Hand-over after the visit to the grid and bridge inspection teams

They need a folding inspection quadcopter with a stabilised camera head. One person should be able to carry it from a van, fly it close to steelwork and read faults and hot spots from a safe distance. We plan 20,000 a year.

- **Packing:** folded, with batteries and propellers on, it fits a case pocket 420 x 300 x 240 mm. Opening and folding need no tools. Set down folded, its camera stays off the floor.
- **Mass:** at most 4.5 kg ready to fly, without accessory.
- **Flight:** 36 minutes of hover without accessory; 20 N of thrust from each rotor. An open arm withstands 8 N m about its folding axis.
- **Batteries:** changed in the field without restarting the aircraft.
- **Camera head:** zoom, wide and thermal pictures and a laser range. It aims from 40° above the horizon to straight down and 80° to either side, and keeps the picture level when the aircraft banks 35°.
- **Obstacles:** sensed ahead, behind, on both sides, above and below.
- **Accessory:** 300 g on the roof. The customers' bracket takes four M3 screws on a 60 x 40 mm rectangle, its feet adjust 5 mm in height, and it plugs into USB-C.
- **Environment:** outdoors, IP55, -20 to +50 °C.
- **Cost:** €2,300 ex works with batteries, without controller.

We assemble and test in house, with machining, printing and a paint line. Our regular suppliers cover moulding, casting, forging, sheet metal, composites, rubber, springs, optics, motors, cells and circuit boards.

The designer's answer:

**What hovering for 36 minutes asks**

I budget 3.77 kg, so each rotor carries 3.77 x 9.81 / 4 = 9.2 N. With a 406 mm propeller the ideal power is 9.2^1.5 / √(2 x 1.225 x 0.129) = 50 W. At 60% efficiency that is 83 W at the shaft. Four rotors with motor losses and electronics come to about 440 W.

Rotor size is the first choice. A 330 mm propeller folds smaller but needs 406/330 = 1.23 times the ideal power. A 457 mm one needs its front and rear axes about 50 mm further apart. That lengthens each arm by some 40 mm, and the folded aircraft passes 440 mm against a 420 mm pocket. At 406 mm the axes stand about 428 mm apart, which leaves some 20 mm between the discs.

The energy comes from twelve 26.5 Wh pouch cells, 318 Wh in all. Plain lithium polymer cells of the same size and 99 g hold 21.9 Wh, which at 4.0 kg lasts only about 33 minutes. These have silicon in their anodes and store 268 Wh/kg. At full thrust each pack gives half of the rotors' 4 x 16 = 64 A, or 4.5 A for each Ah. Silicon swells more, so foam beside each stack leaves the cells 8% of their thickness. One large pack would be simpler, but changing it kills the power. I use two packs of six cells side by side, joined through ideal diodes, so one holds the supply while the other is out. Each pack has a 30 W heating film for cold cells.

**Two pairs of arms along one body**

Folded, each arm lies along a flank, and front and rear arms overlap between their hinges. At one height they would have to lie side by side, which adds about 45 mm a side and breaks the 300 mm width. So the front hinges sit at 69 mm above ground and the rear ones at 142 mm. The front motors stand on their arms and the rear ones hang under theirs. The folded aircraft is about 365 x 225 x 206 mm.

Open, it stands on legs under the front motors and on two legs at the back of the belly. Folding takes the front legs behind the centre of mass, so the nose then rests on two short belly feet. These are 15 mm off the ground when the arms are open.

The arm is a bought carbon-epoxy tube, 20 mm outside and 18 mm inside. At 20 N the moment at the knuckle's mouth is 20 x 189 = 3,780 N mm. There the tube is ground to 19.8 mm for its glue line, and the stress is 3,780 / 242 = 16 MPa. Stiffness decides the material: the same tube in filled nylon, at about 6 GPa, would bend 2.8 mm under full thrust and let the rotor twist. Carbon bends about a tenth of that. Cross screws clock and pin each bonded end.

**A hinge that must not rattle**

The cast aluminium knuckle turns on a 5 x 40 mm steel pin between a nylon block and its cap. Full thrust gives 20 x 231 = 4.6 N m, or about 145 N at each end of the pin. On the cap's 6.1 mm of bearing length that is 5 MPa.

A plain spring plunger would leave play, so a tapered key wedges into the knuckle, 9.2 mm from the pin. The 8 N m load puts 8,000 / 9.2 = 870 N on it, or about 36 MPa on its face. The flank leans 7°, so friction above 0.12 keeps it from being forced out. A sintered steel guide spreads the load over the nylon. A thumb button frees the key.

The motor leads run unbroken through the hinge and round a roller on the pin, with slack lying in waves in the tube. A connector here would carry 16 A phases through a wet joint. The price is that changing an arm means opening the flank.

**Rotors**

All four motors are the same 3511 outrunner at 290 rpm per volt, which gives 0.033 N m per amp. Hover needs about 0.21 N m. Full thrust needs 0.21 x 20 / 9.2 = 0.46 N m, and 16 A gives 0.53 N m. There is no gearing. Two 4 x 11 x 4 bearings carry the shaft, and a 28 N wave spring keeps them loaded when a front rotor pulls 20 N through it. The blades fold on sleeves 13 mm from the axis.

**The camera head**

Three direct-drive joints, pan, roll and tilt, hang from a plate on four silicone dampers under the nose. Geared servos would be cheaper, but their backlash shows at long zoom. One motor, shaft and bearing set serves all three joints, rated at 0.035 N m and 0.07 N m peak.

By rough inertia, pan has 0.43 kg at a 40 mm radius, or 0.0007 kg m², so rated torque gives 50 rad/s². It reaches 240°/s in under 0.1 s. Roll and tilt carry less. I aim for a residual imbalance near 0.005 N m, a seventh of the rating, and a tungsten weight in the yoke offsets the tilt motor.

The pan axis lies 16 mm behind the camera's centre, over the head's centre of mass. The leads pass through the 4 mm bores of the shafts. Cast lugs stop pan at ±105°, roll at ±45° and tilt at -135° and +80°. Looking sideways and 40° up in a 35° bank takes 75° of tilt, which a stop at 60° would miss by 15°.

Magnesium links would weigh about a third less. The cost aim decides for A380 aluminium, painted, with the seats for motors, magnets, shafts, bearings and lenses machined.

**Dry boards and moving air**

The main, radio and gimbal boards sit on a finned cast deck under the top cover, whose foam gasket is squeezed from 1.5 to 1 mm. The four motor drives sit back to back on a cast sink in the bay below. The sink reaches up through a sealed slot, and its fins stand in a duct, where two 25 mm fans draw air out at the tail. Putting the drives in the duct would cool them better but wet them. The bay drains below and its boards are varnished. The motors are left open to drain.

**Making 20,000 a year**

Frame, flanks, belly, hinge blocks and caps, pods and blades are moulded in PA6-GF30. Walls are mostly 1.8 to 3.5 mm, with draft on most faces that leave the tool. The top cover is painted PC-ABS. Pack cases are flame-retardant polycarbonate, and the antenna housings are plain polycarbonate, which radio passes. Deck, sink, knuckles, hubs and gimbal links are die cast. Motor bases and bells are turned from 6061, because magnets and bearings must run true. Cameras, cells, fans, tubes and bearings are bought.

**Order of work**

The power board, sink, drives and fans go into the frame, followed by the belly and latches. The deck comes next with its boards and the finished gimbal. Each flank is held 60 mm off while its arm leads are plugged in. Then the hinge blocks, arms and caps go on, then the top cover, and the packs slide in from behind. The cover lifts 70 mm on its lead loops for service.

**Check against the brief**

The change called for below under camera aim is not yet in the model: it still has the old layout of head, nose and front arms.

- **Pocket:** met, about 365 x 225 x 206 mm against 420 x 300 x 240 mm. The folded rear blades clear the front lock buttons by an estimated 0.4 mm, to be checked on the first aircraft. Moulding tolerances can use that up, so they must be added up before release, and buttons or parked blades moved if they can touch.
- **Tool-free folding; camera off the floor when folded:** met, by thumb buttons and with over 25 mm under the level camera and about 10 mm under its lowest corner however it hangs.
- **Mass:** met at the 3.77 kg budget. My sum of the pieces is nearer 4.0 kg, still under 4.5 kg, and must be weighed.
- **Hover:** not shown yet. At 4.0 kg it takes 440 x (4.0 / 3.77)^1.5 = 481 W, and 318 Wh / 481 W is 39.7 minutes, so 36 minutes leave about 9% for landing. At about 4.25 kg that reserve is gone, so the weighing matters here too. The sum assumes 60% efficiency and drains the cells fully, so hover power and usable charge must be measured; if they give less than 36 minutes, mass must come off. Flight time, 64 A from cold cells and the cells' swelling with age are to be tested.
- **Thrust:** the 0.46 N m that it takes is within the motor's 0.53 N m peak but above its 0.3 N m rating, so it is for short bursts; 20 N to be tested. It also takes about 5,500 / 290 = 19 V before losses, so the test must include nearly empty packs. The bearing spring's low tolerance, about 21 N, leaves little margin, so its supplier must guarantee over 20 N or a stiffer one go in.
- **Arm load of 8 N m:** to be tested; the key's stress is low, but the nylon round its guide is weaker and has to be calculated first.
- **Battery change under power:** provided by the diodes, to be tested.
- **Camera modules and aim:** the modules are there, but the aim is missed. The joints reach the angles, alone and together, as the stops lie beyond them: the most tilt needed is 75° up and 90 + 35 = 125° down, and its stops are at 80° and 135°. The view is not free, though: near 80° to the side a front motor blocks the level view, and its propeller turns in the view just above. Before release head, nose and front arms need a new layout within the pocket, so that front motors and propellers, nose and pan motor leave the view free. Hanging the head further forward is not enough: the pocket has 420 - 365 = 55 mm to spare, and the pan motor, which at 75° stands in the zoom picture, moves along. The camera passes the pan cap by an estimated 0.8 mm, so casting tolerances matter and their stack is to be worked out with the new layout.
- **Obstacle sensing:** a camera pair and a ranger look each way; detection to be tested.
- **Accessory:** screw pattern and USB-C met. The rear inserts stand 2.4 mm higher, within the feet's adjustment. Flight with 300 g is to be tested.
- **IP55 and -20 to +50 °C:** to be tested. The gimbal's gaps are plain slots, so its motors rely on drainage.
- **Cost:** not costed, so the €2,300 stays open until the parts are quoted. Moulded nylon, aluminium instead of magnesium, and one motor type for the rotors and one for the gimbal serve it; the silicon cells cost more than plain ones.

design.py (build123d, millimetres) builds the pieces and their assembly, and ends with product, the parts list, where each made piece names the folder of its shop programs. Its other words: bodies: what moves as one, the first standing still; joins: how the copies of a body hold; joints: a tree, each at 0 in the pose drawn; stops: copies that meet at the end of a range; springs: their two ends; cables: drawn only; order: each copy with the way it comes from, and how far; show: about six seconds of the product at work; yearly: how many are made in a year; spec: the ratings, loads, sizes and flows of such a product; drives: what moves each axis; tools: tool points with their payload; balances: it walks, flies, swims or balances. Part 1 of 5:

FILE: design.py
"""Folding inspection quadcopter with a three-axis thermal and zoom camera. Nose toward -y; left is the aircraft's own left, +x."""

import functools
import math

from build123d import *

# The aircraft has its two packs fitted. The remote controller and the spare packs are products of their own, and are left out.

CUT, KEEP = Mode.SUBTRACT, Mode.INTERSECT
SIDES = (1, -1)
DRAFT, DEEP_DRAFT, DIE_DRAFT = 1, 0.6, 2.5
GATE_FLAT, LEAD_IN, WELD_STEP = 0.3, 0.3, (1.2, 0.6)

# Screws and their holes
M3_CLEAR, M2_CLEAR, TAP_CLEAR, SMALL_CLEAR = 3.4, 2.3, 3.3, 2.6
TAP_PILOT, SMALL_PILOT, TAP_BOSS, INSERT_D, INSERT_L = 2.4, 1.8, 6.2, 4, 6
SCREW_SEAT, SCREW_WELL, DRIVER_HOLE, SEAL_WASHER, DRAIN = 2.5, 6.2, 7, (6, 3, 0.8), 2
STRIP_W, STRIP_T, STRIP_GAP = 1.6, 1, 0.7  # foam sealing strip: its width, its free thickness and the gap that it fills

# Fuselage. Its origin lies on the deck, and it stands nose up.
DECK_HEIGHT, PITCH = 156.5, 4
FLANK_IN, FLANK_OUT, FLANK_LIP = 50.5, 53, 47.5
LIP_BEVEL = 1.5  # inside the flank's front edge, where the gimbal swings past
FLANK_OUTLINE = [(-146, -1.7, 0.5), (-146, -4, 1), (-125, -9, 10), (-111, -27, 20), (-111, -114, 7), (16, -114, 9), (62, -35, 10), (88, -31, 5), (88, -1.7, 0.5)]
FLANK_PANEL = [(-103, -22, 8), (-103, -62, 5), (-66, -62, 8), (-48, -96, 6), (-14, -96, 5), (-14, -80, 4), (11, -46, 5), (30, -46, 4), (30, -22, 8)]
FLANK_WINDOW = [(-8, -82, 2), (9, -90, 2), (20, -71, 3), (11, -54, 2)]
PEG_AT, PEG_D, PEG_TIP = (-45, -55), 7, 60
LUG_Y, LUG_Z, LUG_IN, LUG_W = (-86, -22), -10, 43.5, 6.6
SKIRT_Y, SKIRT_Z, SKIRT_LUG = (-58, -12), -108, (9.2, 5.8)
WALL, FRAME_WALL, WEB = 1.8, 2.4, 2.4
BELLY_FILLET, FRAME_FILLET, LEDGE, LEDGE_FILLET = WALL / 2, FRAME_WALL / 2, 2.6, 0.4  # the power board's edge lies on the ledges
FRONT_Y, BULKHEAD_Y, TAIL_Y, FLOOR_END = -108.6, -13.4, 86.4, 44
DECK_T, SHELF_Z, BAY_TOP, FLOOR_Z = 1.6, -28.8, -31.2, -100
UNDER_Z, BELLY_Z = FLOOR_Z - FRAME_WALL, -116
BELLY_BOSS_Z = UNDER_Z - 2.8
RECESS = [(24, -87), (FLANK_LIP, FRONT_Y)]  # the hollow front of frame and belly, in which the gimbal pans and rolls
LOUVRES = [(x, z) for x in (-30, -10, 10, 30) for z in (-7, -12, -17, -22)]
LOUVRE = (16, 2.6)
BELLY_SCREWS = [(x, y) for y in (-62, -38) for x in (28, -28)]
BELLY_RIBS = range(-20, 21, 4)
SHELF_NOTCH, TAIL_SCREWS = (28, -42, -26), [(s * 41, -7) for s in SIDES]
BAY_SEAL = (FRONT_Y + 1.1, (SHELF_Z + BAY_TOP) / 2, BULKHEAD_Y - FRAME_WALL / 2)  # its front, top and back run
BELLY_TAIL, FOOT_Z = 26, -147
FOOT_TOP, FOOT_TIP = (35, 50.3, -97, -63), (42.5, 49.6, -86, -66)
REAR_LEG_X, REAR_LEG_L, REAR_LEG_D = 38, 50, (23, 20)
REAR_LEG_SEAT, REAR_LEG_SPIGOT = 1.5, (6, 1.5)

# Top cover: y, half width of its rim, then half width and height of its shoulder and roof edge, and the height of its ridge
COVER_ROWS = [(-169, 50.5, (49.8, 16.5), (34, 19.5), 20), (-136, 53.2, (52.3, 21), (38, 24), 24.8), (-57, 54, (53, 24.5), (39, 28.6), 29.4),
              (-27, 53, (52.4, 8), (37, 27.6), 28.6), (34, 52, (51.4, 6), (33, 22), 23.2), (58, 51.6, (51, 5), (31, 18.5), 20), (90, 48, (47.4, 4.5), (30, 14.5), 16)]
GASKET_T, GASKET_FREE, COVER_WALL = 1, 1.5, 1.8
GASKET_W, KERB = 2.3, (1.2, 2.2)  # the kerb inside the gasket locates the cover
VENT_AT, VENT, VENT_PATCH = (17.5, 8), 5, (9, 0.3)  # the barometer's static port in the stern
FLANGE, FLANGE_T, SENSOR_FLAT, BOND = 1, 0.6, 0.6, 0.1  # every sensor sits on its flange, and a flat clocks each camera
NOSE_Y, STERN_Y, SENSOR_Z = COVER_ROWS[0][0], COVER_ROWS[-1][0], 12.5
EYE_X, EYE_D, EYE_TIP = 40, 19, -172
PILOT_X, PILOT_D, PILOT_TIP, PILOT_LENS = -10, 23, -175, 14
RANGE_X, RANGE_PITCH, RANGE_LENS, VISION_LENS = 13.5, 11, 7, 10
SIDE_EYES, SIDE_RANGE, SIDE_RANGE_X = [(52.2, -131, 10.5), (52.8, -63, 12)], (-99, 14), 52.4
TAIL_EYE_X, TAIL_EYE_Z, TAIL_EYE_D, TAIL_EYE_TIP = 33, 9, 16, 103
BEACON_AT, BEACON_D, BEACON_Z = (0, -47), 11, 30
UP_Y, UP_EYE_X, UP_Z = 20, 22, 25.4
POWER_AT, POWER_D, POWER_Z = (0, 66), 9, 20
PORT_AT, PORT, PORT_Z = (0, 45), (16, 9), 22.6
MOUNTS = [(x, y, z) for x in (-30, 30) for y, z in ((-76, 27.4), (-116, 25))]
COVER_BOSSES = [(s * x, y) for x, y in ((39, -114), (19, 50)) for s in SIDES]
DOWN_EYES, DOWN_RANGE, DOWN_LAMPS = [(0, -78), (0, -8)], (0, -64), [(0, -44), (18, -22), (-18, -22)]

# Boards and cooling
PCB, STANDOFF = 1.6, 3.4
MAIN_AT, MAIN_SIZE, MAIN_HOLES = (0, -52), (62, 84), (54, 76)
GIMBAL_BOARD_AT, GIMBAL_BOARD_SIZE, GIMBAL_BOARD_HOLES = (0, -120), (66, 44), (58, 36)
INERTIAL_AT, INERTIAL_SIZE, INERTIAL_PAD = (0, 16), (30, 26), 4
PROCESSOR, PROCESSOR_Y = (23, 23, 1.6), 0
RADIO_AT, RADIO_SIZE, RADIO_HOLES, RADIO_MODULE, BOSS_WAY = (0, 57), (72, 50), [(32, -20.5), (-32, -20.5), (0, 21)], (20, 20, 0, (0, -12)), 7.5
DRIVE_SIZE, DRIVE_HOLES, DRIVE_X, DRIVE_PAD = (56, 32), [(-24.5, 0), (24.5, 0)], 3.75, (42, 14, 0, (-1, 3))
DRIVE_AT = [(-56, -81.5), (-56, -48.5)]
SPINE_T, SPINE_Y, SINK_BOSS, SINK_FEET, SINK_SLOT, SINK_SEAT = 2.5, (-82.8, -29.2), 4.6, (-71.5, -50), (8, -83, -29), SHELF_Z - 0.2
SINK_FINS, SINK_REACH = (-22.7, -18.3), 13.5
POWER_SIZE, POWER_Y, SOCKET_FLANGE, SOCKET_SCREW_X, SOCKET_SEAT = (100.6, 68), -19.4, (36, 12), 14.5, 1.8
CAMERA_BOARD_SIZE, CAMERA_BOARD_HOLES = (36, 36), [(-14, -14), (14, 14)]
PACK_BOARD_SIZE, PACK_BOARD_Y = (40, 57.4), 9
DRIVE_PAD_T, RADIO_PAD_T = 3, 4  # free; the boards' screws squeeze them by a sixth
BOARD_HOLE, BLADE_PITCH, PACK_VOLTS = 2.2, 14, 22.4
# Wire pads as (x, y), and sockets as (x, y, turn), on their boards
DRIVE_BRIDGES, DRIVE_SUPPLY, DRIVE_SOCKET = (-15, -2.2, 10.6), [(24.6, 11.6), (24.6, 6.6)], (-21.5, -11.4, 180)
DRIVE_PHASES = [(DRIVE_BRIDGES[1] + k * 3.5, 13.1) for k in (-1, 0, 1)]  # the pins of a keyed MR30 socket, 30 A
INERTIAL_SOCKET, KEY_SOCKET, HEATER_SOCKET = (0, -9, 180), (14.8, 9.8, 270), (14.8, -0.4, 270)
OUTLET_AT, OUTLET_PITCH, INLET_DRILL, INLET_H = (17, 16.5), 5.4, 1.8, 16  # leads from the power board end in XT30 plugs on the drives
PHASE_DRILL, SUPPLY_DRILL, TAB_SLOT, BLADE_SLOT = 1.9, 2.15, (0.8, 11), (1.8, 4.8)
CAMERA_SOCKETS = {"link": (13.8, -2, 270), "zoom": (-13.8, 11, 90), "thermal": (-13.8, -1, 90), "wide": (4, 13.9, 0), "laser": (6, -13.9, 180)}
GIMBAL_SOCKETS = {"supply": (18, 16.3, 0), "link": (-17, 18, 0), "camera": (0, -18.4, 180), "pan": (0, -10.6, 180), "roll": (-23, -10.6, 180), "tilt": (23, -10.6, 180),
                  "pan encoder": (11.5, -10.6, 180), "roll encoder": (-23, -18.4, 180), "tilt encoder": (23, -18.4, 180)}
MAIN_SOCKETS = {"trunk": (26.3, 20.5, 270), "supply": (-26.3, 7, 90), "radio": (26.3, 0.5, 270), "left": (27, -15, 270), "right": (-27, -15, 90), "belly": (-27, 20, 90), "lamps": (-27, 29.5, 90), "beacon": (-27, -4, 90),
                "nose": (12, -38, 180), "gimbal": (-15, -38, 180), "inertial": (0, 38, 0), "tail": (11.8, 38, 0), "roof": (-11.8, 38, 0), "button": (20.2, 38, 0), "port": (-19.6, 29, 90), "strobe": (-19.6, 19.5, 90)}
RADIO_SOCKETS = {"main": (31.5, -9.2, 270), "front left": (15, -19.2, 0), "front right": (-15, -19.2, 180), "rear left": (9, 17, 180), "rear right": (-9, 5, 0)}
POWER_SOCKETS = {"main": (35.5, 27, 0), "supply": (-29.5, 27, 0), "gimbal": (-42.2, 26.4, 0), "left fan": (44, 19, 0), "right fan": (-44, 19, 0),
                 **{f"{end} {side} {what}": (s * x, k * y, 90 - 90 * k) for end, k in (("front", -1), ("rear", 1)) for side, s in (("left", 1), ("right", -1)) for what, x, y in (("drive", 25.5, 18.5), ("light", 35.5, 19))}}
TRUNK = ["THROTTLE1", "THROTTLE2", "THROTTLE3", "THROTTLE4", "TELEMETRY", "LIGHTS", "SDA_LEFT", "SCL_LEFT", "SDA_RIGHT", "SCL_RIGHT", "RETURN", "GND", "ON"]
RADIO_LEAD = ["+12V", "GND", "RADIO_P", "RADIO_N", "GND", "BASE_TX", "BASE_RX", "ROVER_TX", "ROVER_RX", "PULSE"]
FIN_X, FIN_Y, FIN_H, FIN_ROOT = range(-24, 25, 6), (-78, -16), 13, 2.4
FAN, FAN_T, FAN_PITCH, FAN_HOLE, FAN_CLEAR, FAN_AT = 25, 10, 20, 2.8, 3.9, (13.5, -15.4)
FAN_Y = TAIL_Y - FRAME_WALL - 0.3
HARNESS_HOLE, HARNESS_AT, GIMBAL_HOLE, BOOT_H = 12, (36, -2), (24, 13, 6.4), 12

# Flight packs
PACK_W, PACK_L, PACK_DOWN, PACK_UP, PACK_WALL = 45.6, 150, 34, 32, 1.5
PACK_COVE, PACK_FILLET, PACK_RIB = 1.8, PACK_WALL / 2, 1.2
PACK_X, PACK_Y, PACK_Z = 25.8, -12, -65.6
PACK_FLANGE, PACK_RAIL_X, PACK_RAIL_H, TOOTH_Y = (48, 1.5), 13, 2, 44
BAY_KEY, BAY_KEY_Y, BAY_PAD_Y, FLOOR_RAMP = (10.5, 1.9), (38, 82), (-2, 34), (3, 1.3)
CELL, CELL_Y, CELLS, TAB, TAB_Z, TAB_THROUGH = (6.2, 127, 60), 19, 6, (0.3, 10), 21.5, 1
CELL_Z = PACK_WALL - PACK_DOWN + CELL[2] / 2  # the middle of the stack and of its board
CELL_PAD, HEATER, PACK_VENT, PACK_VENT_Y = (2, 50), (32, 0.3), 3, 10  # the pads give the cells 8% of their thickness to swell
CELL_X = [(k - (CELLS - 1) / 2) * CELL[0] for k in range(CELLS)]
CELL_TABS = [[(x, s * (-1) ** k * TAB_Z) for s in SIDES] for k, x in enumerate(CELL_X)]  # minus and plus; every other cell is turned over
PLUG, TONGUE, PLUG_PLAY, LEVEL_KEY = (22, PACK_BOARD_Y, 8), (18, 3), 0.5, (16, 7)
PLUG_GAP, PLUG_GASKET_T = 1.9, 3  # a foam gasket between the faces of plug and socket is squeezed by a third
LATCH_X, LATCH_T, LATCH_PIVOT, LATCH_PIN, LATCH_SWING, LATCH_SPRING_Y = 31.4, 4, (76, -22), 4, 5, 50
TOOTH_LEAN, HOOK_GAP, LATCH_CHEEK = 0.2, 0.3, (28.8, 70, -15)

# Arms: hinge place, roll of its axis, angle when open, heights of its screws, rise and twist of its pod
HINGE_X, ARM_L, FOLDED = 72, 231, 86.5
FRONT = dict(y=-93, z=69, roll=0, open=-31.5, screws=(8, -1), rise=4, twist=1, out=0, way=1)
REAR = dict(y=56, z=142, roll=-3.5, open=-43, screws=(2, -7.5), rise=0, twist=4, out=0.7, way=-1)
ARMS = [(FRONT, 1), (FRONT, -1), (REAR, 1), (REAR, -1)]
POWER_OUTLETS = [[(side * OUTLET_AT[0], -arm["way"] * OUTLET_AT[1] - side * k * OUTLET_PITCH / 2) for k in SIDES] for arm, side in ARMS]
HINGE_BACK, HINGE_WALL, HINGE_GAP, CHEEK, HINGE_SCREW_Y = HINGE_X - FLANK_OUT, 3, 12, 3.5, 9
HINGE_PILOTS, HINGE_PILOT, ROLLER = [(0, -8.8), (14, 3.5)], (3, 2), (10, 11)
ARM_LEADS = [(2, -3.5), (2, -1.4), (2, 0.7), (1.5, 2.55), (1.1, 3.95)]  # diameter and height of the three phases, the light's lead and the antenna's
LEAD_FLOOR, LEAD_WAY, LEAD_WAVES = -4.6, (6, 12.4), (9, 16, 7.5)  # the flank's way passes an MR30 plug; number, length and swing of the slack's bends
CLAMP_HEAD, CLAMP_NECK, CLAMP_TAPER, CLAMP_OVER = (8.8, 1.5), 5.6, 3, (0.3, 0.5)  # the rubber is wider and higher than its slot
CLAMP_SLIT = [(0.9, LEAD_FLOOR - 1), (0.9, 1.5), (0.65, 2), (0.65, 3.2), (0.5, 3.5), (0.5, 4.5, 0.4)]
PIN_D, PIN_L, PIN_FOOT, PIN_PRESS, PIN_BOSS, BUSH, WASHER = 5, 40, -21, 0.05, (9.4, 11), (7, 11, 5), (10, 5.3)
PIN_END_PLAY, PIN_ROOF, PIN_DOME, PIN_DOME_LEAN = 0.6, 1, 8.8, 35  # the pin is captive between blind holes in block and cap
PIN_CEILING = PIN_FOOT + PIN_L + PIN_END_PLAY
FOLD_POST, STOP_POST, POST_SPIGOT, CAP_SINK = (-14.1, 19.5), (22, -15), (4.9, 0.75), 1
BARREL_D, BARREL_H, LUG_T, SLEEVE_D, SLEEVE_END = 30, 22, 5, 23.6, 42
SLEEVE_RINGS = (30.5, 34.5, 38.5)
TUBE_D, TUBE_WALL, TUBE_FROM, SOCKET_BORE, SOCKET_CORE = 20, 1, 15, 20, 18
KNUCKLE_SCREW, POD_SCREW = (26, 14.2), (27, 13.9)  # along the socket and out from its axis: they clock and pin the bonded tube
THROAT_D, THROAT_X = 10.8, (9.4, 12.7)
BOLT_R, BOLT_ANGLE, BOLT_STEM, BOLT_TOP, BOLT_TRAVEL = 9.2, 135, 3.2, 20.2, 4.2
KEY, KEY_Z, KEY_TAPER, KEY_PLAY, KEY_RISE = (7, 5), (-19.5, -7.2), 7, 0.5, 1
GUIDE_PLAY, GUIDE_WALL, GUIDE_PRESS = 0.05, 1.5, 0.04
BUTTON_D, BUTTON_Z, BUTTON_RIM, BUTTON_GUARD = 9, (16.4, 21.6), (10.2, 0.8), 19.1
LOCK_SPRING, LOCK_SPRING_Z = (3.2, 0.4), (KEY_Z[0] - BOLT_TRAVEL, KEY_Z[0] + 6.9)
POD_D, POD_H, POD_WALL, POD_PLATE, POD_AXIS, SOCKET_X = 42, 28, 2, 3, 15, (16, 19, 36)
POD_BOSSES, POD_LUG = [(0, s * 16.6) for s in SIDES], (7, 1.5, 9)
POD_DRAINS, POD_DRAIN, POD_DRAIN_R = (0, 90, 270), (2.5, 1.2), (9, 14)
LIGHT, LIGHT_Z = (9, 15), -16
LEG_D, LEG_Z, LEG_STEP = (25.5, 21.5), (-41, -81.7), (-58, 0.3)
FOOT_PAD, LEG_DRAIN_R, ANTENNA_STAND = 12, 7.2, 3
NECK_Z, NECK_BORE, NECK_RING = -30.5, 39, (36, 1.5)  # O-ring ISO 3601, squeezed by a fifth
NECK_PILOT, NECK_GLAND, NECK_TAB, NECK_SCREW_Z = (38.8, 0.8), (36.6, 2.1), (5.2, 5.8, 7.6), -23.2
NECK_D, FLANGE_D, CAP_D, ANTENNA_Z = 40.6, 47.5, (38.5, 35.5), (-36, -41, -47, -77)

# Rotor motors
MOTOR_D, MOTOR_H, BASE_T, MOTOR_PCD, SPIGOT, MOTOR_TUBE = 42, 29, 5, 25, (14, 1.5), (14, 22)
STATOR, STATOR_Z, MAGNETS, MAGNETS_Z = (35, 11), 9, (40.3, 35.6, 13), 8
BELL_Z, BELL_TOP, BELL_VENT, MOTOR_SHAFT, SHAFT_HEAD, ROTOR_BEARING = 5.6, 5, 6, 4, (6, 1.2), (4, 11, 4)
SHIM, CLIP_T, MOTOR_WIRE_HOLE, BELL_BEVEL, BELL_SEAM = 0.5, 0.6, 5.5, (2, 5), (22, 0.9, 0.4)
ROTOR_SPRING_H = 2  # fitted height of the wave spring that preloads the bearings beyond the greatest thrust
BELL_EDGE = 0.2  # both edges of the bell's rim are broken
SHAFT_PRESS, SHAFT_PLAY, BEARING_PLAY = 0.026, 0.006, 0.02  # outer rings are bonded; inner rings slide, so that the wave washers can preload them

# Propellers: distance from the pivot, leading and trailing edge, thickness, pitch angle
PROP_D, PIVOT_R, ROOT_D, ROOT_T, PIVOT_D, HUB_T, HUB_BAR, BLADE_SWING = 406, 13, 16, 4, 5, 2, (9.6, 20), 91
BLADE_ROWS = [(10, 7.6, 7.6, 3.6, 0), (22, 9.3, 11.5, 3.3, 9), (34, 11.3, 18.5, 3, 19), (46, 12, 20.5, 2.8, 22), (70, 11.6, 19.4, 2.5, 19.5), (94, 10.8, 17.2, 2.2, 15.5),
              (118, 9.8, 14.8, 2, 12.5), (142, 8.6, 12.2, 1.8, 10.5), (166, 7.2, 9.6, 1.5, 9), (178, 5.8, 8.4, 1.3, 8.5), (PROP_D / 2 - PIVOT_R, 0.5, 6.5, 1.1, 8)]
BLADES_POINT = [-120, 107, -83, -46]
ROTOR_HAND = [1, -1, -1, 1]  # 1 turns anticlockwise from above; this way round, cant and drag add up in yaw

# Gimbal. Its three joints are alike; their heights run from the seat of the motor base toward the driven link.
PAN_Y, PAN_Z, TILT_Y, TILT_Z, ROLL_Y, TILT_X = -153, -11.5, -169, -85, -102.5, 41  # the pan axis lies over the gimbal's centre of mass, and swings the camera clear of the flanks
PAN_RANGE, ROLL_RANGE, TILT_RANGE = (-105, 105), (-45, 45), (-135, 80)
STOP_R, STOP_HALF, STOP_TOP = (14.6, 17), 7, 6.2  # a lug on each fixed ring runs in a cut-back of the driven cup
RING_D, RING_T, RING_BORE, GIMBAL_PCD, GIMBAL_FLANGE, GIMBAL_TUBE = 35, 4, 24, 28.6, (33, 2), (12, 11)
CUP_D, CUP_CORE, CUP_BORE, CUP_Z, GIMBAL_STATOR, GIMBAL_MAGNETS = 32.4, 26.8, 28.04, (4.6, 12), (23, 4), (28, 23.5, 7)
GIMBAL_SHAFT, GIMBAL_SHAFT_Z, GIMBAL_BEARING, GIMBAL_CLIP = (6, 4, 7.4), (-5.4, 16), (6, 10, 3), (5, 0.7)
GIMBAL_WIRE_R, GIMBAL_WIRE_HOLE, CAP_TOP, CABLE_HOLE_R, CABLE_HOLE = 8.6, 2.5, 10.2, 22, 4.9
SHAFT_SEAT, PRESSED_BORE, BONDED_BORE, IDLER_FLANGE, PIVOT_L = 6.01, 5.97, 6.03, (11.2, 0.6), 16
DAMPERS, DAMPER_NECK, PLATE_T = [(s * x, y) for x, y in ((27, -160), (26, -132)) for s in SIDES], 6, 2
PLATE_WING = [(8, PAN_Y - 14), (33.5, -166.5, 6), (41.5, -146, 9), (31, -123, 6), (8, PAN_Y + 14)]
CATCHES, CATCH_POST, CATCH_HOLE, CATCH_WASHER, CATCH_DROP, CATCH_TAP = [(s * 33, -146) for s in SIDES], 7.4, 10, (12, 3.2, 1), 2, 9  # catch the gimbal if its dampers tear
TRIM, TRIM_AT = (3.4, 17, 13), (-37.5, -139)  # balances the tilt motor about the roll axis
PAN_D, PAN_BOTTOM, PAN_ARM_W, PAN_RINGS = 36, -34.5, 22, (-25, -21)
PAN_ARM = [(PAN_Y + 15, -23, 0), (PAN_Y + 15, -34.3, 0), (-124.7, -34.3, 3), (-113, -46, 3), (-113, -66, 1), (-106.2, -68.2, 0), (-106.2, -75, 0), (ROLL_Y, -75, 0), (ROLL_Y, -38, 8), (-117, -23, 8)]
PAN_POCKET = [(PAN_Y + 14.4, -25.5, 1), (PAN_Y + 14.4, -31.9, 1), (-123.6, -31.9, 4), (-110.6, -45, 4), (-110.6, -65, 1), (-105, -65, 1), (-105, -39, 5), (-118, -25.5, 5)]
PAN_DRAIN, PAN_DRAINS = 6, [(0, s * 9) for s in SIDES]  # fore and aft, through the floor of the pan motor's cup and through the cap under it
CAP_WALL, CAP_TUNNEL = 1.2, 25.1
YOKE_H, YOKE_IN, YOKE_BACK, IDLER_D = 22, 34, (-124.5, -114.5), 24
CAMERA_W, CAMERA_FRONT, CAMERA_BACK, CAMERA_LID, CAMERA_WALL = 58, -25, 27, 7, 1.6
ZOOM_AT, ZOOM, THERMAL_AT, THERMAL_D = (-9.5, 14), (26, 20), (-10, -13), (26, 19)
WIDE_AT, LASER_AT, SMALL_WINDOW, WINDOW_PANEL = (16, 14), (16, -14), 11, (16, 19, 2)
# Optical modules: place, width, height and length, and the reamed bore that takes the nose
MODULES = {"zoom": (ZOOM_AT, (24, 19, 38), 16), "thermal": (THERMAL_AT, (21, 21, 30), 16), "wide": (WIDE_AT, (12, 14, 16), 8), "laser": (LASER_AT, (12, 16, 34), 8)}
FRONT_WALL, NOSE_PLAY = 2.6, 0.04
LID_SCREWS, CAMERA_FINS = [(24.6, 0), (-24.6, 0), (7, 24.6), (7, -24.6)], [x * 3.6 for x in range(-6, 7)]
LID_WASHER, LID_VENT, LID_TAP, CAMERA_LEAD = (4, 2, 0.5), 3, 4, 1.2
CAMERA_BUSH = (6.8, CAMERA_LEAD, 2.4)  # free; the tilt shaft's bore squeezes it by a seventh round the lead


def outline(points, grow=0.0):
    """A closed anticlockwise outline through (u, v, corner radius), moved outward by grow."""
    spots = [Vector(*p[:2]) for p in points]
    if sum(a.cross(b).Z for a, b in zip(spots, spots[1:] + spots[:1])) < 0:
        return outline(points[::-1], grow)
    corners = []
    for k, spot in enumerate(spots):
        into, onward = (spot - spots[k - 1]).normalized(), (spots[(k + 1) % len(spots)] - spot).normalized()
        turn = math.atan2(into.cross(onward).Z, into.dot(onward))
        out = Vector((into + onward).Y, -(into + onward).X).normalized()
        spot += out * (grow / math.cos(turn / 2))
        radius = max(points[k][2] + math.copysign(1, turn) * grow, 0.2) if len(points[k]) > 2 and points[k][2] else 0
        reach, bulge = radius * math.tan(abs(turn) / 2), math.copysign(radius / math.cos(turn / 2) - radius, turn)
        corners.append((spot - into * reach, spot - out * bulge, spot + onward * reach))
    edges = []
    for corner, following in zip(corners, corners[1:] + corners[:1]):
        if (corner[0] - corner[2]).length > 1e-6:
            edges.append(Edge.make_three_point_arc(*corner))
        edges.append(Edge.make_line(corner[2], following[0]))
    return Wire(edges)


def prism(points, start, end, draft=0.0, grow=0.0, at=Plane.XY):
    """An outline drawn at start and carried to end, narrowing by the draft."""
    first = at * Pos(0, 0, start) * outline(points, grow)
    if not draft:
        return Solid.extrude(Face(first), (at * Pos(0, 0, end)).position - (at * Pos(0, 0, start)).position)
    return Solid.make_loft([first, at * Pos(0, 0, end) * outline(points, grow - abs(end - start) * math.tan(math.radians(draft)))], ruled=True)


def span(u0, u1, v0, v1, radius=0):
    return [(u0, v0, radius), (u1, v0, radius), (u1, v1, radius), (u0, v1, radius)]


def pad(width, height, radius=0, centre=(0, 0)):
    return span(centre[0] - width / 2, centre[0] + width / 2, centre[1] - height / 2, centre[1] + height / 2, radius)


def both(half):
    """An outline from its half at +u."""
    return [*half, *((-p[0], *p[1:]) for p in half[::-1] if p[0])]


def spun(profile, centre=(0, 0), at=Plane.XY):
    """A solid of revolution from (radius, height, corner radius)."""
    return at * Pos(*centre) * Solid.revolve(Face(Plane.XZ * outline(profile)), 360, Axis.Z)


def peg(d, start, end, centre=(0, 0), draft=0.0, at=Plane.XY):
    """A round boss or hole of diameter d at start, narrowing by the draft toward end."""
    return spun([(0, start), (d / 2, start), (d / 2 - abs(end - start) * math.tan(math.radians(draft)), end), (0, end)], centre, at)


def barrel(d, start, end, flat=0.0):
    """A sensor's body or its bore, with a flat if it must be clocked."""
    return peg(d, start, end) & prism(span(-d, d, flat - d / 2, d), start, end) if flat else peg(d, start, end)


def sector(radii, angles, heights, at):
    return at * Rot(0, 0, angles[0]) * Solid.revolve(Face(Plane.XZ * outline(span(*radii, *heights))), angles[1] - angles[0], Axis.Z)


def drill_hole(d, depth, at):
    """A blind hole along -z, ending in the drill's point."""
    return spun([(0, 3), (d / 2, 3), (d / 2, -depth), (0, -depth - 0.3 * d)], at=at)


def polar(radius, angle):
    return radius * math.cos(math.radians(angle)), radius * math.sin(math.radians(angle))


def turned(point, angle):
    return (*tuple(Vector(*point[:2]).rotate(Axis.Z, angle))[:2], *point[2:])


def corners(size, centre=(0, 0)):
    return [p[:2] for p in pad(*size, centre=centre)]


def seam(shape, *others):
    """The edges of a shape that lie on the skin of each of the others."""
    edges = shape.edges()
    for skin in (other.shell() for other in others):
        edges = [edge for edge in edges if all(skin.distance_to(edge @ t) < 1e-3 for t in (0.5, 0.1, 0.9))]
    return edges


def mirrored(shape, about=Plane.YZ):
    return shape.mirror(about)


# Sketch planes: SIDE has (y, z) and runs along +x; FORE has (x, z) and runs along -y
SIDE, FORE = Plane.YZ, Plane.XZ
BODY = Pos(0, 0, DECK_HEIGHT) * Rot(-PITCH, 0, 0)
ALONG_X = {s: Rot(0, 90 * s, 0) for s in SIDES}
ALONG_Y = {s: Rot(-90 * s, 0, 0) for s in SIDES}
FLIP = Rot(180, 0, 0)


def hinge_place(arm, side):
    return Pos(side * (HINGE_X + arm["out"]), arm["y"], arm["z"]) * Rot(0, 0, 90 - 90 * side) * Rot(0, arm["roll"], 0)


def hinge_on_body(arm, side=1):
    """The hinge's back face in the fuselage, with z running outward."""
    return BODY.inverse() * hinge_place(arm, side) * Pos(-HINGE_BACK, 0, 0) * SIDE.location


def hinge_screws(arm):
    return [(s * HINGE_SCREW_Y, z) for z in arm["screws"] for s in SIDES]


def hinge_pilots(arm):
    """On the left flank, which the rear hinge's mirrored block meets."""
    return [(arm["way"] * y, z) for y, z in HINGE_PILOTS]


def lead_way(arm):
    """Through the left flank, upright like the hinge."""
    _, y, z = hinge_on_body(arm).position
    wide, high = LEAD_WAY
    return prism(pad(wide, high, wide / 2 - 0.1, (0, LEAD_FLOOR - 0.3 + high / 2)), FLANK_IN, FLANK_OUT + 3, at=Pos(0, y, z) * Rot(PITCH, 0, 0) * SIDE.location)


# Of a front hinge's screws, the forward pair goes through the flank into the frame
FRAME_INSERTS, FLANK_INSERTS = ([c for c in hinge_screws(FRONT) if c[0] * k > 0] for k in (-1, 1))
LEG_LEAN = math.degrees(math.atan2(UNDER_Z - BELLY_Z, FLOOR_END - BELLY_TAIL))
LEG_SEAT = Pos(0, (FLOOR_END + BELLY_TAIL) / 2, (UNDER_Z + BELLY_Z) / 2) * Rot(LEG_LEAN, 0, 0)
LEG_SEATS = [LEG_SEAT * Pos(s * REAR_LEG_X, 0, 0) for s in SIDES]
BOLT_AT, BOLT_SEAT = polar(BOLT_R, BOLT_ANGLE), Rot(0, 0, BOLT_ANGLE) * Pos(BOLT_R, 0, 0)
GIMBAL_SCREWS = [polar(GIMBAL_PCD / 2, a) for a in (60, 180, 300)]
MOTOR_SCREWS = [polar(MOTOR_PCD / 2, a) for a in (45, 135, 225, 315)]
FAN_SCREWS = [(s * FAN_AT[0] + k * FAN_PITCH / 2, FAN_AT[1] + k * FAN_PITCH / 2) for s in SIDES for k in SIDES]
PAN = Pos(0, PAN_Y, PAN_Z) * FLIP * Rot(0, 0, -90)
ROLL = Pos(0, ROLL_Y, TILT_Z) * ALONG_Y[-1] * Rot(0, 0, 90)
TILT = Pos(TILT_X, TILT_Y, TILT_Z) * ALONG_X[-1] * Rot(0, 0, 90)


# ---------------------------------------------------------------- fuselage
@functools.cache
def cover_skin(wall=0.0):
    """The top cover's faceted body; with a wall, the room inside it."""
    sections = []
    for y, rim, shoulder, roof, ridge in COVER_ROWS:
        half = [(rim + 0.2, -8), (*shoulder, 3.5), (*roof, 5), (0, ridge, 60)]
        sections.append(FORE * Pos(0, 0, -y) * outline(both(half), -wall))
    ends = prism(span(-70, 70, NOSE_Y + wall, STERN_Y - wall), GASKET_T - bool(wall), 40, DRAFT) if wall else prism(pad(140, 400), GASKET_T, 40)
    return Solid.make_loft(sections, ruled=True) & ends


def range_lenses(centre, upright=False):
    return [(centre[0] + (0 if upright else k), centre[1] + (k if upright else 0)) for k in (-RANGE_PITCH / 2, RANGE_PITCH / 2)]


# Seats of the sensors, lamps and the button, which look along their z: forward, left, right, back, up and down
EYE_SEATS = [*(Pos(s * EYE_X, EYE_TIP + 2, SENSOR_Z) * ALONG_Y[-1] for s in SIDES), *(Pos(s * x, y, z) * ALONG_X[s] for s in SIDES for x, y, z in SIDE_EYES),
             *(Pos(s * TAIL_EYE_X, TAIL_EYE_TIP, TAIL_EYE_Z) * ALONG_Y[1] for s in SIDES), *(Pos(s * UP_EYE_X, UP_Y, UP_Z) for s in SIDES), *(Pos(*c, BELLY_Z) * FLIP for c in DOWN_EYES)]
RANGE_SEATS = [[Pos(x, PILOT_TIP + 1, z) * ALONG_Y[-1] for x, z in range_lenses((RANGE_X, SENSOR_Z), True)], *([Pos(s * SIDE_RANGE_X, *c) * ALONG_X[s] for c in range_lenses(SIDE_RANGE)] for s in SIDES),
               [Pos(x, STERN_Y, z) * ALONG_Y[1] for x, z in range_lenses((0, TAIL_EYE_Z - 1))], [Pos(*c, UP_Z) for c in range_lenses((0, UP_Y))], [Pos(*c, BELLY_Z) * FLIP for c in range_lenses(DOWN_RANGE)]]
PILOT_SEAT, POWER_SEAT, VENT_SEAT = Pos(PILOT_X, PILOT_TIP + 3, SENSOR_Z) * ALONG_Y[-1], Pos(*POWER_AT, POWER_Z), Pos(VENT_AT[0], STERN_Y, VENT_AT[1]) * ALONG_Y[1]
LAMP_SEATS = [Pos(*BEACON_AT, BEACON_Z), *(Pos(*c, BELLY_Z) * FLIP for c in DOWN_LAMPS)]


def sensor_holes(*looking):
    """The bore, and the dish round the flange, of all that look this way."""
    seats = [*((place, VISION_LENS, SENSOR_FLAT) for place in EYE_SEATS), *((place, RANGE_LENS, 0) for pair in RANGE_SEATS for place in pair), (PILOT_SEAT, PILOT_LENS, SENSOR_FLAT), (POWER_SEAT, POWER_D, 0),
             *((place, BEACON_D, 0) for place in LAMP_SEATS)]
    depth = {(0, -1, 0): 11.5, (0, 1, 0): TAIL_EYE_TIP - STERN_Y + 3, (0, 0, 1): 6}.get(looking, 3)
    return [place * (barrel(d + 2 * BOND, 0, -depth, flat) + peg(d + 2 * FLANGE + 0.4, 0, 3.5, draft=-12)) for place, d, flat in seats if Plane(place).z_dir.dot(Vector(looking)) > 0.9]


def cover_vent():
    return peg(VENT, 1, -3, at=VENT_SEAT)


@functools.cache
def make_top_cover():
    with BuildPart() as cover:
        add(cover_skin())
        # Lens barrels of the nose and tail fade into the roof
        for s in SIDES:
            add(spun([(0, -EYE_TIP), (EYE_D / 2 - 0.4, -EYE_TIP, 1.5), (EYE_D / 2, -NOSE_Y), (EYE_D / 2 - 0.6, -NOSE_Y - 16), (0, -NOSE_Y - 16)], (s * EYE_X, SENSOR_Z), FORE))
            add(spun([(0, -TAIL_EYE_TIP), (TAIL_EYE_D / 2 - 0.4, -TAIL_EYE_TIP, 1.5), (TAIL_EYE_D / 2, -STERN_Y), (TAIL_EYE_D / 2 - 1.5, 28 - STERN_Y), (0, 28 - STERN_Y)], (s * TAIL_EYE_X, TAIL_EYE_Z + 0.1), FORE))
        add(spun([(0, -PILOT_TIP), (PILOT_D / 2 - 0.6, -PILOT_TIP, 1.5), (PILOT_D / 2, -NOSE_Y), (PILOT_D / 2 - 2, -NOSE_Y - 16), (0, -NOSE_Y - 16)], (PILOT_X, SENSOR_Z + 0.1), FORE))
        add(prism(pad(12.6, 22.8, 6.2, (RANGE_X, SENSOR_Z)), -NOSE_Y, -PILOT_TIP - 1, 2, at=FORE))
        add(prism(pad(12.6, 22.8, 6.2, (RANGE_X, SENSOR_Z)), -NOSE_Y, -NOSE_Y - 14, 7, at=FORE))
        y, rim = COVER_ROWS[2][:2]
        add([prism(span(s * (rim - 1), s * rim, y - 4, y + 4), GASKET_T, GASKET_T + 1.6) for s in SIDES])  # land for the gate
        # Level seats on the roof
        add(peg(BEACON_D + 6, BEACON_Z - 3, BEACON_Z, BEACON_AT, 15))
        add(prism(pad(2 * UP_EYE_X + 16, 15, 7, (0, UP_Y)), UP_Z - 3.6, UP_Z, 12))
        add(peg(POWER_D + 6, POWER_Z - 3, POWER_Z, POWER_AT, 15))
        add(prism(pad(*PORT, 2, PORT_AT), PORT_Z - 3, PORT_Z, 15, 2.6))
        add(cover_skin(COVER_WALL), mode=CUT)
        for x, y in COVER_BOSSES:
            add(peg(TAP_BOSS - 0.4, 0, 35, (x, y), -DEEP_DRAFT) & cover_skin(COVER_WALL / 2) + peg(8, 0, 1, (x, y)))
            add(peg(TAP_PILOT + 0.1, 0, 9, (x, y), DEEP_DRAFT), mode=CUT)
        add([*sensor_holes(0, 0, 1), prism(pad(*PORT, 2, PORT_AT), 12, 40, grow=BOND)], mode=CUT)
        # Blind bosses for the accessory bracket's inserts
        add([peg(7.2, z - INSERT_L - 2, z - 0.8, (x, y), -DRAFT) for x, y, z in MOUNTS])
        add([peg(INSERT_D, z - INSERT_L - 0.5, 40, (x, y)) for x, y, z in MOUNTS], mode=CUT)
        for s in SIDES:
            add(sensor_holes(s, 0, 0) + sensor_holes(0, s, 0), mode=CUT)
        add(cover_vent(), mode=CUT)
    return cover.part


DECK_OUTLINE = both([(50.7, NOSE_Y - 0.3, 1), (53.4, -136), (54.2, -95), (54.2, -57), (53.1, -27), (52, 34), (51.6, 58), (47.9, STERN_Y + 0.3, 1)])
GASKET_OUTLINE = [(*p[:2], (GASKET_W + 1.3) * (len(p) > 2)) for p in DECK_OUTLINE]
GIMBAL_BOARD_BOSSES = corners(GIMBAL_BOARD_HOLES, GIMBAL_BOARD_AT)[2:] + [(s * 14, GIMBAL_BOARD_AT[1] - GIMBAL_BOARD_HOLES[1] / 2) for s in SIDES]
DECK_BOSSES = corners(MAIN_HOLES, MAIN_AT) + GIMBAL_BOARD_BOSSES + [(RADIO_AT[0] + x, RADIO_AT[1] + y) for x, y in RADIO_HOLES]
CATCH_Z, TAIL_LUG = PAN_Z - RING_T - CATCH_DROP, (TAIL_Y - FRAME_WALL - 6.7, TAIL_Y - FRAME_WALL + 0.3)
CATCH_SEATS = [Pos(*c, CATCH_Z) * FLIP for c in CATCHES]


def deck_taps():
    """Place, thread and depth of the deck's tapped holes; z runs out of the metal."""
    taps = [(Pos(x, y, STANDOFF), 2, STANDOFF + DECK_T) for x, y in DECK_BOSSES]
    taps += [(Pos(s * FLANK_IN, y, LUG_Z) * ALONG_X[s], 3, FLANK_IN - LUG_IN) for s in SIDES for y in LUG_Y]
    taps += [(Pos(x, TAIL_LUG[1], z) * ALONG_Y[1], 3, TAIL_LUG[1] - TAIL_LUG[0]) for x, z in TAIL_SCREWS]
    return taps + [(hinge_on_body(REAR, s) * Pos(*c, -2.4), 3, 9) for s in SIDES for c in hinge_screws(REAR)]


@functools.cache
def deck_casting():
    with BuildPart() as deck:
        add(prism(DECK_OUTLINE, -DECK_T, 0))
        add(prism(GASKET_OUTLINE, 0, KERB[1], DIE_DRAFT, -GASKET_W - 0.1) - prism(DECK_OUTLINE, 0, KERB[1], -DIE_DRAFT, -GASKET_W - KERB[0] - 0.3))
        add([peg(5.2, 0, STANDOFF, c, 3) for c in DECK_BOSSES])
        add([peg(CATCH_POST, -DECK_T, CATCH_Z, c, DIE_DRAFT) for c in CATCHES])
        add([prism(span(x - LUG_W / 2, x + LUG_W / 2, *TAIL_LUG), -DECK_T, z - 4, 1.4) for x, z in TAIL_SCREWS])
        add([prism(span(x - FIN_ROOT / 2, x + FIN_ROOT / 2, *FIN_Y), -DECK_T, -DECK_T - FIN_H, DIE_DRAFT) for x in FIN_X])
        for s in SIDES:
            # Lugs for the flanks, and ribbed ones for the rear hinges
            add([prism(span(s * LUG_IN, s * (FLANK_IN + 0.6), y - LUG_W / 2, y + LUG_W / 2), -DECK_T, LUG_Z - 4, 1.4, 0.1) for y in LUG_Y])
            for k in SIDES:
                y = hinge_on_body(REAR).position.Y + k * HINGE_SCREW_Y + 0.3
                add(prism(span(s * LUG_IN, s * (FLANK_IN + 0.6), y - LUG_W / 2 - 0.4, y + LUG_W / 2 + 0.4), -DECK_T, -24.4, 1.2, 0.1))
                add(prism(span(s * 37.5, s * 46, y - 1.6, y + 1.6), -DECK_T, -6.4, DIE_DRAFT) if k < 0 else prism(span(-s, s * 46, y + 1.2, y + 3.6), -DECK_T, LUG_Z - 1, DIE_DRAFT))
            add(prism(span(s * FLANK_IN, s * 60, -100, 80), -DECK_T, -30), mode=CUT)
            add(peg(LATCH_SPRING_D - 2 * LATCH_WIRE - 0.2, -DECK_T, -DECK_T - 4, (s * (LATCH_X + LATCH_T / 2), LATCH_SPRING_Y), 15))
            add(peg(HARNESS_HOLE, -5, 5, (s * HARNESS_AT[0], HARNESS_AT[1])), mode=CUT)
        add(prism(pad(16, 4, 1, (0, TAIL_Y - FRAME_WALL / 2)), -DECK_T, 0.5 - DECK_T, 20), mode=CUT)  # clears the frame's gate
        add([peg(TAP_CLEAR, -5, 5, c) for c in COVER_BOSSES] + [peg(DAMPER_NECK, -5, 5, c) for c in DAMPERS] + [prism(pad(*GIMBAL_HOLE, (0, PAN_Y)), -5, 5)], mode=CUT)
    return deck.part


def make_deck():
    """Carries the boards under the sealed cover, and sheds their heat by its fins into the duct below"""
    with BuildPart() as deck:
        add(deck_casting())
        add([peg(d, 1, -depth - 0.5, at=place) for place, d, depth in deck_taps()], mode=CUT)
        add([drill_hole(3, CATCH_TAP, place) for place in CATCH_SEATS], mode=CUT)
    return deck.part


def make_cover_gasket():
    """At its free thickness; the cover's bosses meet the deck when it is squeezed by a third."""
    with BuildPart() as gasket:
        add(prism(DECK_OUTLINE, 0, GASKET_FREE))
        add(prism(GASKET_OUTLINE, 0, GASKET_FREE, grow=-GASKET_W), mode=CUT)
    return gasket.part


def recess(wall=0.0):
    """The hollow front of the frame; with a wall, all that the electronics bay leaves to it."""
    (x0, y0), (x1, y1) = RECESS
    if wall:
        return prism(both([(x1 + 8, y1 - 20), (x1 + 8, y1 + wall - 0.4), (x1 + 0.9, y1 + wall - 0.3), (x0 + 0.9, y0 + wall - 0.3, 3), (0, y0 + wall)]), FLOOR_Z - 5, 5)
    return prism(both([(x1 + 24, y1 - 21.6), (x0, y0, 3)]), UNDER_Z, 5)


FRAME_OUTLINE = [(FRONT_Y, UNDER_Z), (FLOOR_END, UNDER_Z), (FLOOR_END, FLOOR_Z - FLOOR_RAMP[1]), (FLOOR_END - FLOOR_RAMP[0], FLOOR_Z), (BULKHEAD_Y, FLOOR_Z, FRAME_FILLET),
                 (BULKHEAD_Y, BAY_TOP, FRAME_FILLET), (TAIL_Y, BAY_TOP), (TAIL_Y, -DECK_T), (FRONT_Y, -DECK_T)]
DIVIDER = WEB / 2 + 0.3
SOCKET_SCREWS = [(s * PACK_X + k * SOCKET_SCREW_X, PACK_Z) for s in SIDES for k in SIDES]


def frame_rooms():
    """The electronics bay and the air duct over it, on the left side."""
    back, r, front = BULKHEAD_Y - FRAME_WALL, FRAME_FILLET, recess(FRAME_WALL)
    strips = [p for y in sorted({y for _, y in BELLY_SCREWS}) for p in ((y - 4, FLOOR_Z, r), (y - 3, FLOOR_Z + 2), (y + 3, FLOOR_Z + 2), (y + 4, FLOOR_Z, r))]
    low, high = ([(POWER_Y, z, LEDGE_FILLET), (POWER_Y, z + k * LEDGE), (back, z + k * LEDGE, r)][::k] for z, k in ((FLOOR_Z, 1), (BAY_TOP, -1)))
    bay = [(FRONT_Y - 5, FLOOR_Z), *strips, *low, *high, (FRONT_Y - 5, BAY_TOP)]
    duct = [(FRONT_Y - 5, SHELF_Z), (TAIL_Y - FRAME_WALL, SHELF_Z, r), (TAIL_Y - FRAME_WALL, 5), (FRONT_Y - 5, 5)]
    rooms = [prism(room, 0, FLANK_IN + 1, -0.5, at=SIDE) - front for room in (bay, duct)]
    return [room.fillet(r, [edge for edge in seam(room, front) if edge.bounding_box().size.Z < 1 and edge.center().Z < 0]) for room in rooms]


def frame_wells(blended=False):
    """Open from above: the seat and the slot of the drives' heat sink, and the fans' room between the latches' cheeks."""
    (wide, front, rear), (cheek, nose, _) = SINK_SLOT, LATCH_CHEEK
    seat = prism(span(-9, 9, front - STRIP_W - 0.15, rear + 4), SINK_SEAT, 5, -DEEP_DRAFT) + prism(span(-wide / 2, wide / 2, front, rear), SINK_SEAT, BAY_TOP - 0.2)
    fans = prism(both([(cheek, nose - 4), (cheek, FAN_Y, FRAME_FILLET + 0.3)]), SINK_SEAT - 0.1, 5, -DEEP_DRAFT)
    return [seat, fans.fillet(FRAME_FILLET, fans.edges().group_by(Axis.Z)[0].sort_by(Axis.Y)[1:]) if blended else fans]


def bulkhead_holes():
    """The pack sockets' windows and screw holes."""
    windows = [prism(pad(PLUG[0], PLUG[2], 1, (s * PACK_X, PACK_Z)), FRAME_WALL + 0.1 - BULKHEAD_Y, -PACK_Y, -DRAFT, 0.2, FORE) for s in SIDES]
    return windows + [hole for c in SOCKET_SCREWS for hole in (peg(M2_CLEAR, FRAME_WALL + 0.1 - BULKHEAD_Y, -PACK_Y, c, at=FORE), peg(4.4, SOCKET_SEAT - PACK_Y, -PACK_Y, c, at=FORE))]


def bay_seal(wide=STRIP_W):
    """Runs up, along and down the bay's rim; the foot stays open as a drain."""
    front, top, back = BAY_SEAL
    return [(y + k * s * wide / 2, z + k * wide / 2 * (z == top)) for k in SIDES for y, z, s in [(front, FLOOR_Z, -1), (front, top, -1), (back, top, 1), (back, FLOOR_Z, 1)][::k]]

def frame_moulding():
    front, (cheek, nose, top) = hinge_on_body(FRONT), LATCH_CHEEK
    with BuildPart() as frame:
        walls = prism(FRAME_OUTLINE, 0, FLANK_IN, 0.5, at=SIDE)
        # The divider between the packs blends into floor, bulkhead and shelf
        add([walls, prism([(BULKHEAD_Y - 1, FLOOR_Z - 1), (FLOOR_END - 1, FLOOR_Z - 1), (TAIL_Y - 1, PACK_Z - 8, 6), (TAIL_Y - 1, BAY_TOP + 1), (BULKHEAD_Y - 1, BAY_TOP + 1)], 0, DIVIDER, at=SIDE)])
        fillet([edge for edge in seam(frame.part, walls) if abs(edge.center().X - DIVIDER) < 0.01], FRAME_FILLET)
        # Front, underside and tail are flat seats, with no draft
        add(prism([(FRONT_Y, -DECK_T - 0.6), (FRONT_Y, UNDER_Z), (FLOOR_END - 0.6, UNDER_Z), (FLOOR_END - 0.6, UNDER_Z + 1), (FRONT_Y + 1, UNDER_Z + 1), (FRONT_Y + 1, -DECK_T - 0.6)], 0, FLANK_IN, at=SIDE))
        add(prism(span(TAIL_Y - 1, TAIL_Y, BAY_TOP + 0.6, -DECK_T - 0.6), 0, FLANK_IN, at=SIDE))
        add(frame_rooms(), mode=CUT)
        # Webbed bosses for the front hinge's forward screws
        add([peg(7.4, FLANK_IN - FLANK_OUT, -22, c, -DEEP_DRAFT, front) for c in FRAME_INSERTS])
        add(prism(span(-HINGE_SCREW_Y - 0.8, -HINGE_SCREW_Y + 0.8, -6.8, 24), FLANK_IN - FLANK_OUT - 0.3, -22, -DEEP_DRAFT, at=front))
        add([hole for c in FRAME_INSERTS for hole in (peg(INSERT_D, 0, FLANK_IN - FLANK_OUT - INSERT_L, c, at=front), peg(M3_CLEAR, 0, -12, c, DEEP_DRAFT, front))], mode=CUT)
        # Cheek and pivot of the pack latch
        add([prism(span(nose, TAIL_Y - 1, SHELF_Z - 1, top), cheek - 1, LATCH_X - 0.3, at=SIDE), prism(span(FAN_Y - 0.5, TAIL_Y - 1, SHELF_Z - 1, -DECK_T - 0.3), 0, cheek + 0.1, at=SIDE)])
        add(spun([(0, cheek), (LATCH_PIN / 2, cheek), (LATCH_PIN / 2, LATCH_X + LATCH_T - 0.4), (LATCH_PIN / 2 - 0.6, LATCH_X + LATCH_T + 0.2), (0, LATCH_X + LATCH_T + 0.2)], LATCH_PIVOT, SIDE))
        # The packs' guide ribs
        for k in SIDES:
            near, far = PACK_Z + k * (PACK_FLANGE[1] + 0.2), PACK_Z + k * (PACK_FLANGE[1] + 2)
            add(prism([(BULKHEAD_Y - 1, near), (TAIL_Y - 8, near), (TAIL_Y - 3, far), (BULKHEAD_Y - 1, far)], 0, 2.8, at=SIDE))
        # Pads carry the pack; keys pass beside its rail, and bar a pack that is upside down
        for y, z, k in (*((y, FLOOR_Z, 1) for y in BAY_PAD_Y), (BAY_PAD_Y[0], BAY_TOP, -1)):
            add(prism([(y - 6, z - k), (y - 2, z + 0.4 * k), (y + 2, z + 0.4 * k), (y + 8, z - k)], 0, 45, 0.5, at=SIDE))
        add([prism(span(y - 1, y + 1, BAY_TOP - BAY_KEY[1], BAY_TOP + 1), 0, BAY_KEY[0], DEEP_DRAFT, at=SIDE) for y in BAY_KEY_Y])
        # The pack stops on two rings; a web joins the inner one to the divider
        add([peg(6.8, -BULKHEAD_Y + 1, -PACK_Y, c, at=FORE) for c in SOCKET_SCREWS[:2]])
        add(prism(span(0, PACK_X - SOCKET_SCREW_X, PACK_Z - 3.5, PACK_Z + 3.5), -BULKHEAD_Y + 1, -PACK_Y, at=FORE))
        add(prism(bay_seal(2 * STRIP_W), FLANK_IN - STRIP_GAP, FLANK_IN + 1, at=SIDE), mode=CUT)
        # Notches for the harness, the belly's leads and the pack latch
        add(prism(span(-51, -43, UNDER_Z - 1, FLOOR_Z + 1), 37, FLANK_IN + 1, -DRAFT, at=SIDE), mode=CUT)
        add(prism(span(*SHELF_NOTCH[1:], BAY_TOP - 1.2, SHELF_Z + 1), SHELF_NOTCH[0], FLANK_IN + 1, -DRAFT, at=SIDE), mode=CUT)
        add(prism(span(PACK_Y + TOOTH_Y - 1, PACK_Y + TOOTH_Y + 9, BAY_TOP - 1, SHELF_Z + 1), LATCH_X - 0.3, FLANK_IN + 1, -DRAFT, at=SIDE), mode=CUT)
        add(prism(span(TAIL_Y - 4, TAIL_Y + 1, LATCH_PIVOT[1] - 3.1, LATCH_PIVOT[1] + 5.4), LATCH_X - 0.3, FLANK_IN + 1, -DRAFT, at=SIDE), mode=CUT)
        mirror(about=Plane.YZ)
        add([recess(), *frame_wells(blended=True), *bulkhead_holes()], mode=CUT)
        add([peg(M2_CLEAR, UNDER_Z, FLOOR_Z, (0, y)) for y in SINK_FEET] + [peg(M3_CLEAR, 3 - TAIL_Y, -TAIL_Y - 1, c, at=FORE) for c in TAIL_SCREWS], mode=CUT)
        add([prism(pad(*LOUVRE, 1, c), 80, 120, -0.5, at=FORE) for c in LOUVRES], mode=CUT)
        add([prism(pad(width, 2.8, 1, (s * FAN_AT[0], FAN_AT[1] + z)), 3 - TAIL_Y, -TAIL_Y - 1, at=FORE) for s in SIDES for z, width in ((-8.8, 11), (-4.4, 20), (0, 22), (4.4, 20), (8.8, 11))], mode=CUT)
        add([peg(FAN_CLEAR, 3 - TAIL_Y, -TAIL_Y - 1, c, at=FORE) for c in FAN_SCREWS], mode=CUT)
        add([peg(TAP_BOSS + 0.6, UNDER_Z, BELLY_BOSS_Z, c, 3) for c in BELLY_SCREWS])
        add([peg(TAP_PILOT, BELLY_BOSS_Z, FLOOR_Z + 3, c) for c in BELLY_SCREWS], mode=CUT)
    return frame.part


DRIVER_HOLES = [Pos(*c, SHELF_Z) for c in COVER_BOSSES if c[1] > FLOOR_END]


def make_frame():
    """Electronics bay in front, air duct on top and the two pack bays behind; only its front shows."""
    with BuildPart() as frame:
        add(frame_moulding())
        add([peg(DRIVER_HOLE, 1, -4, at=place) for place in DRIVER_HOLES], mode=CUT)  # the top cover's rear screws are reached from the empty pack bays
    return frame.part


SINK_BOSSES = [(y + u, z + v) for y, z in DRIVE_AT for u, v in DRIVE_HOLES]
SINK_FEET_SEATS, SINK_FOOT_TAP = [Pos(0, y, FLOOR_Z) * FLIP for y in SINK_FEET], 5.4
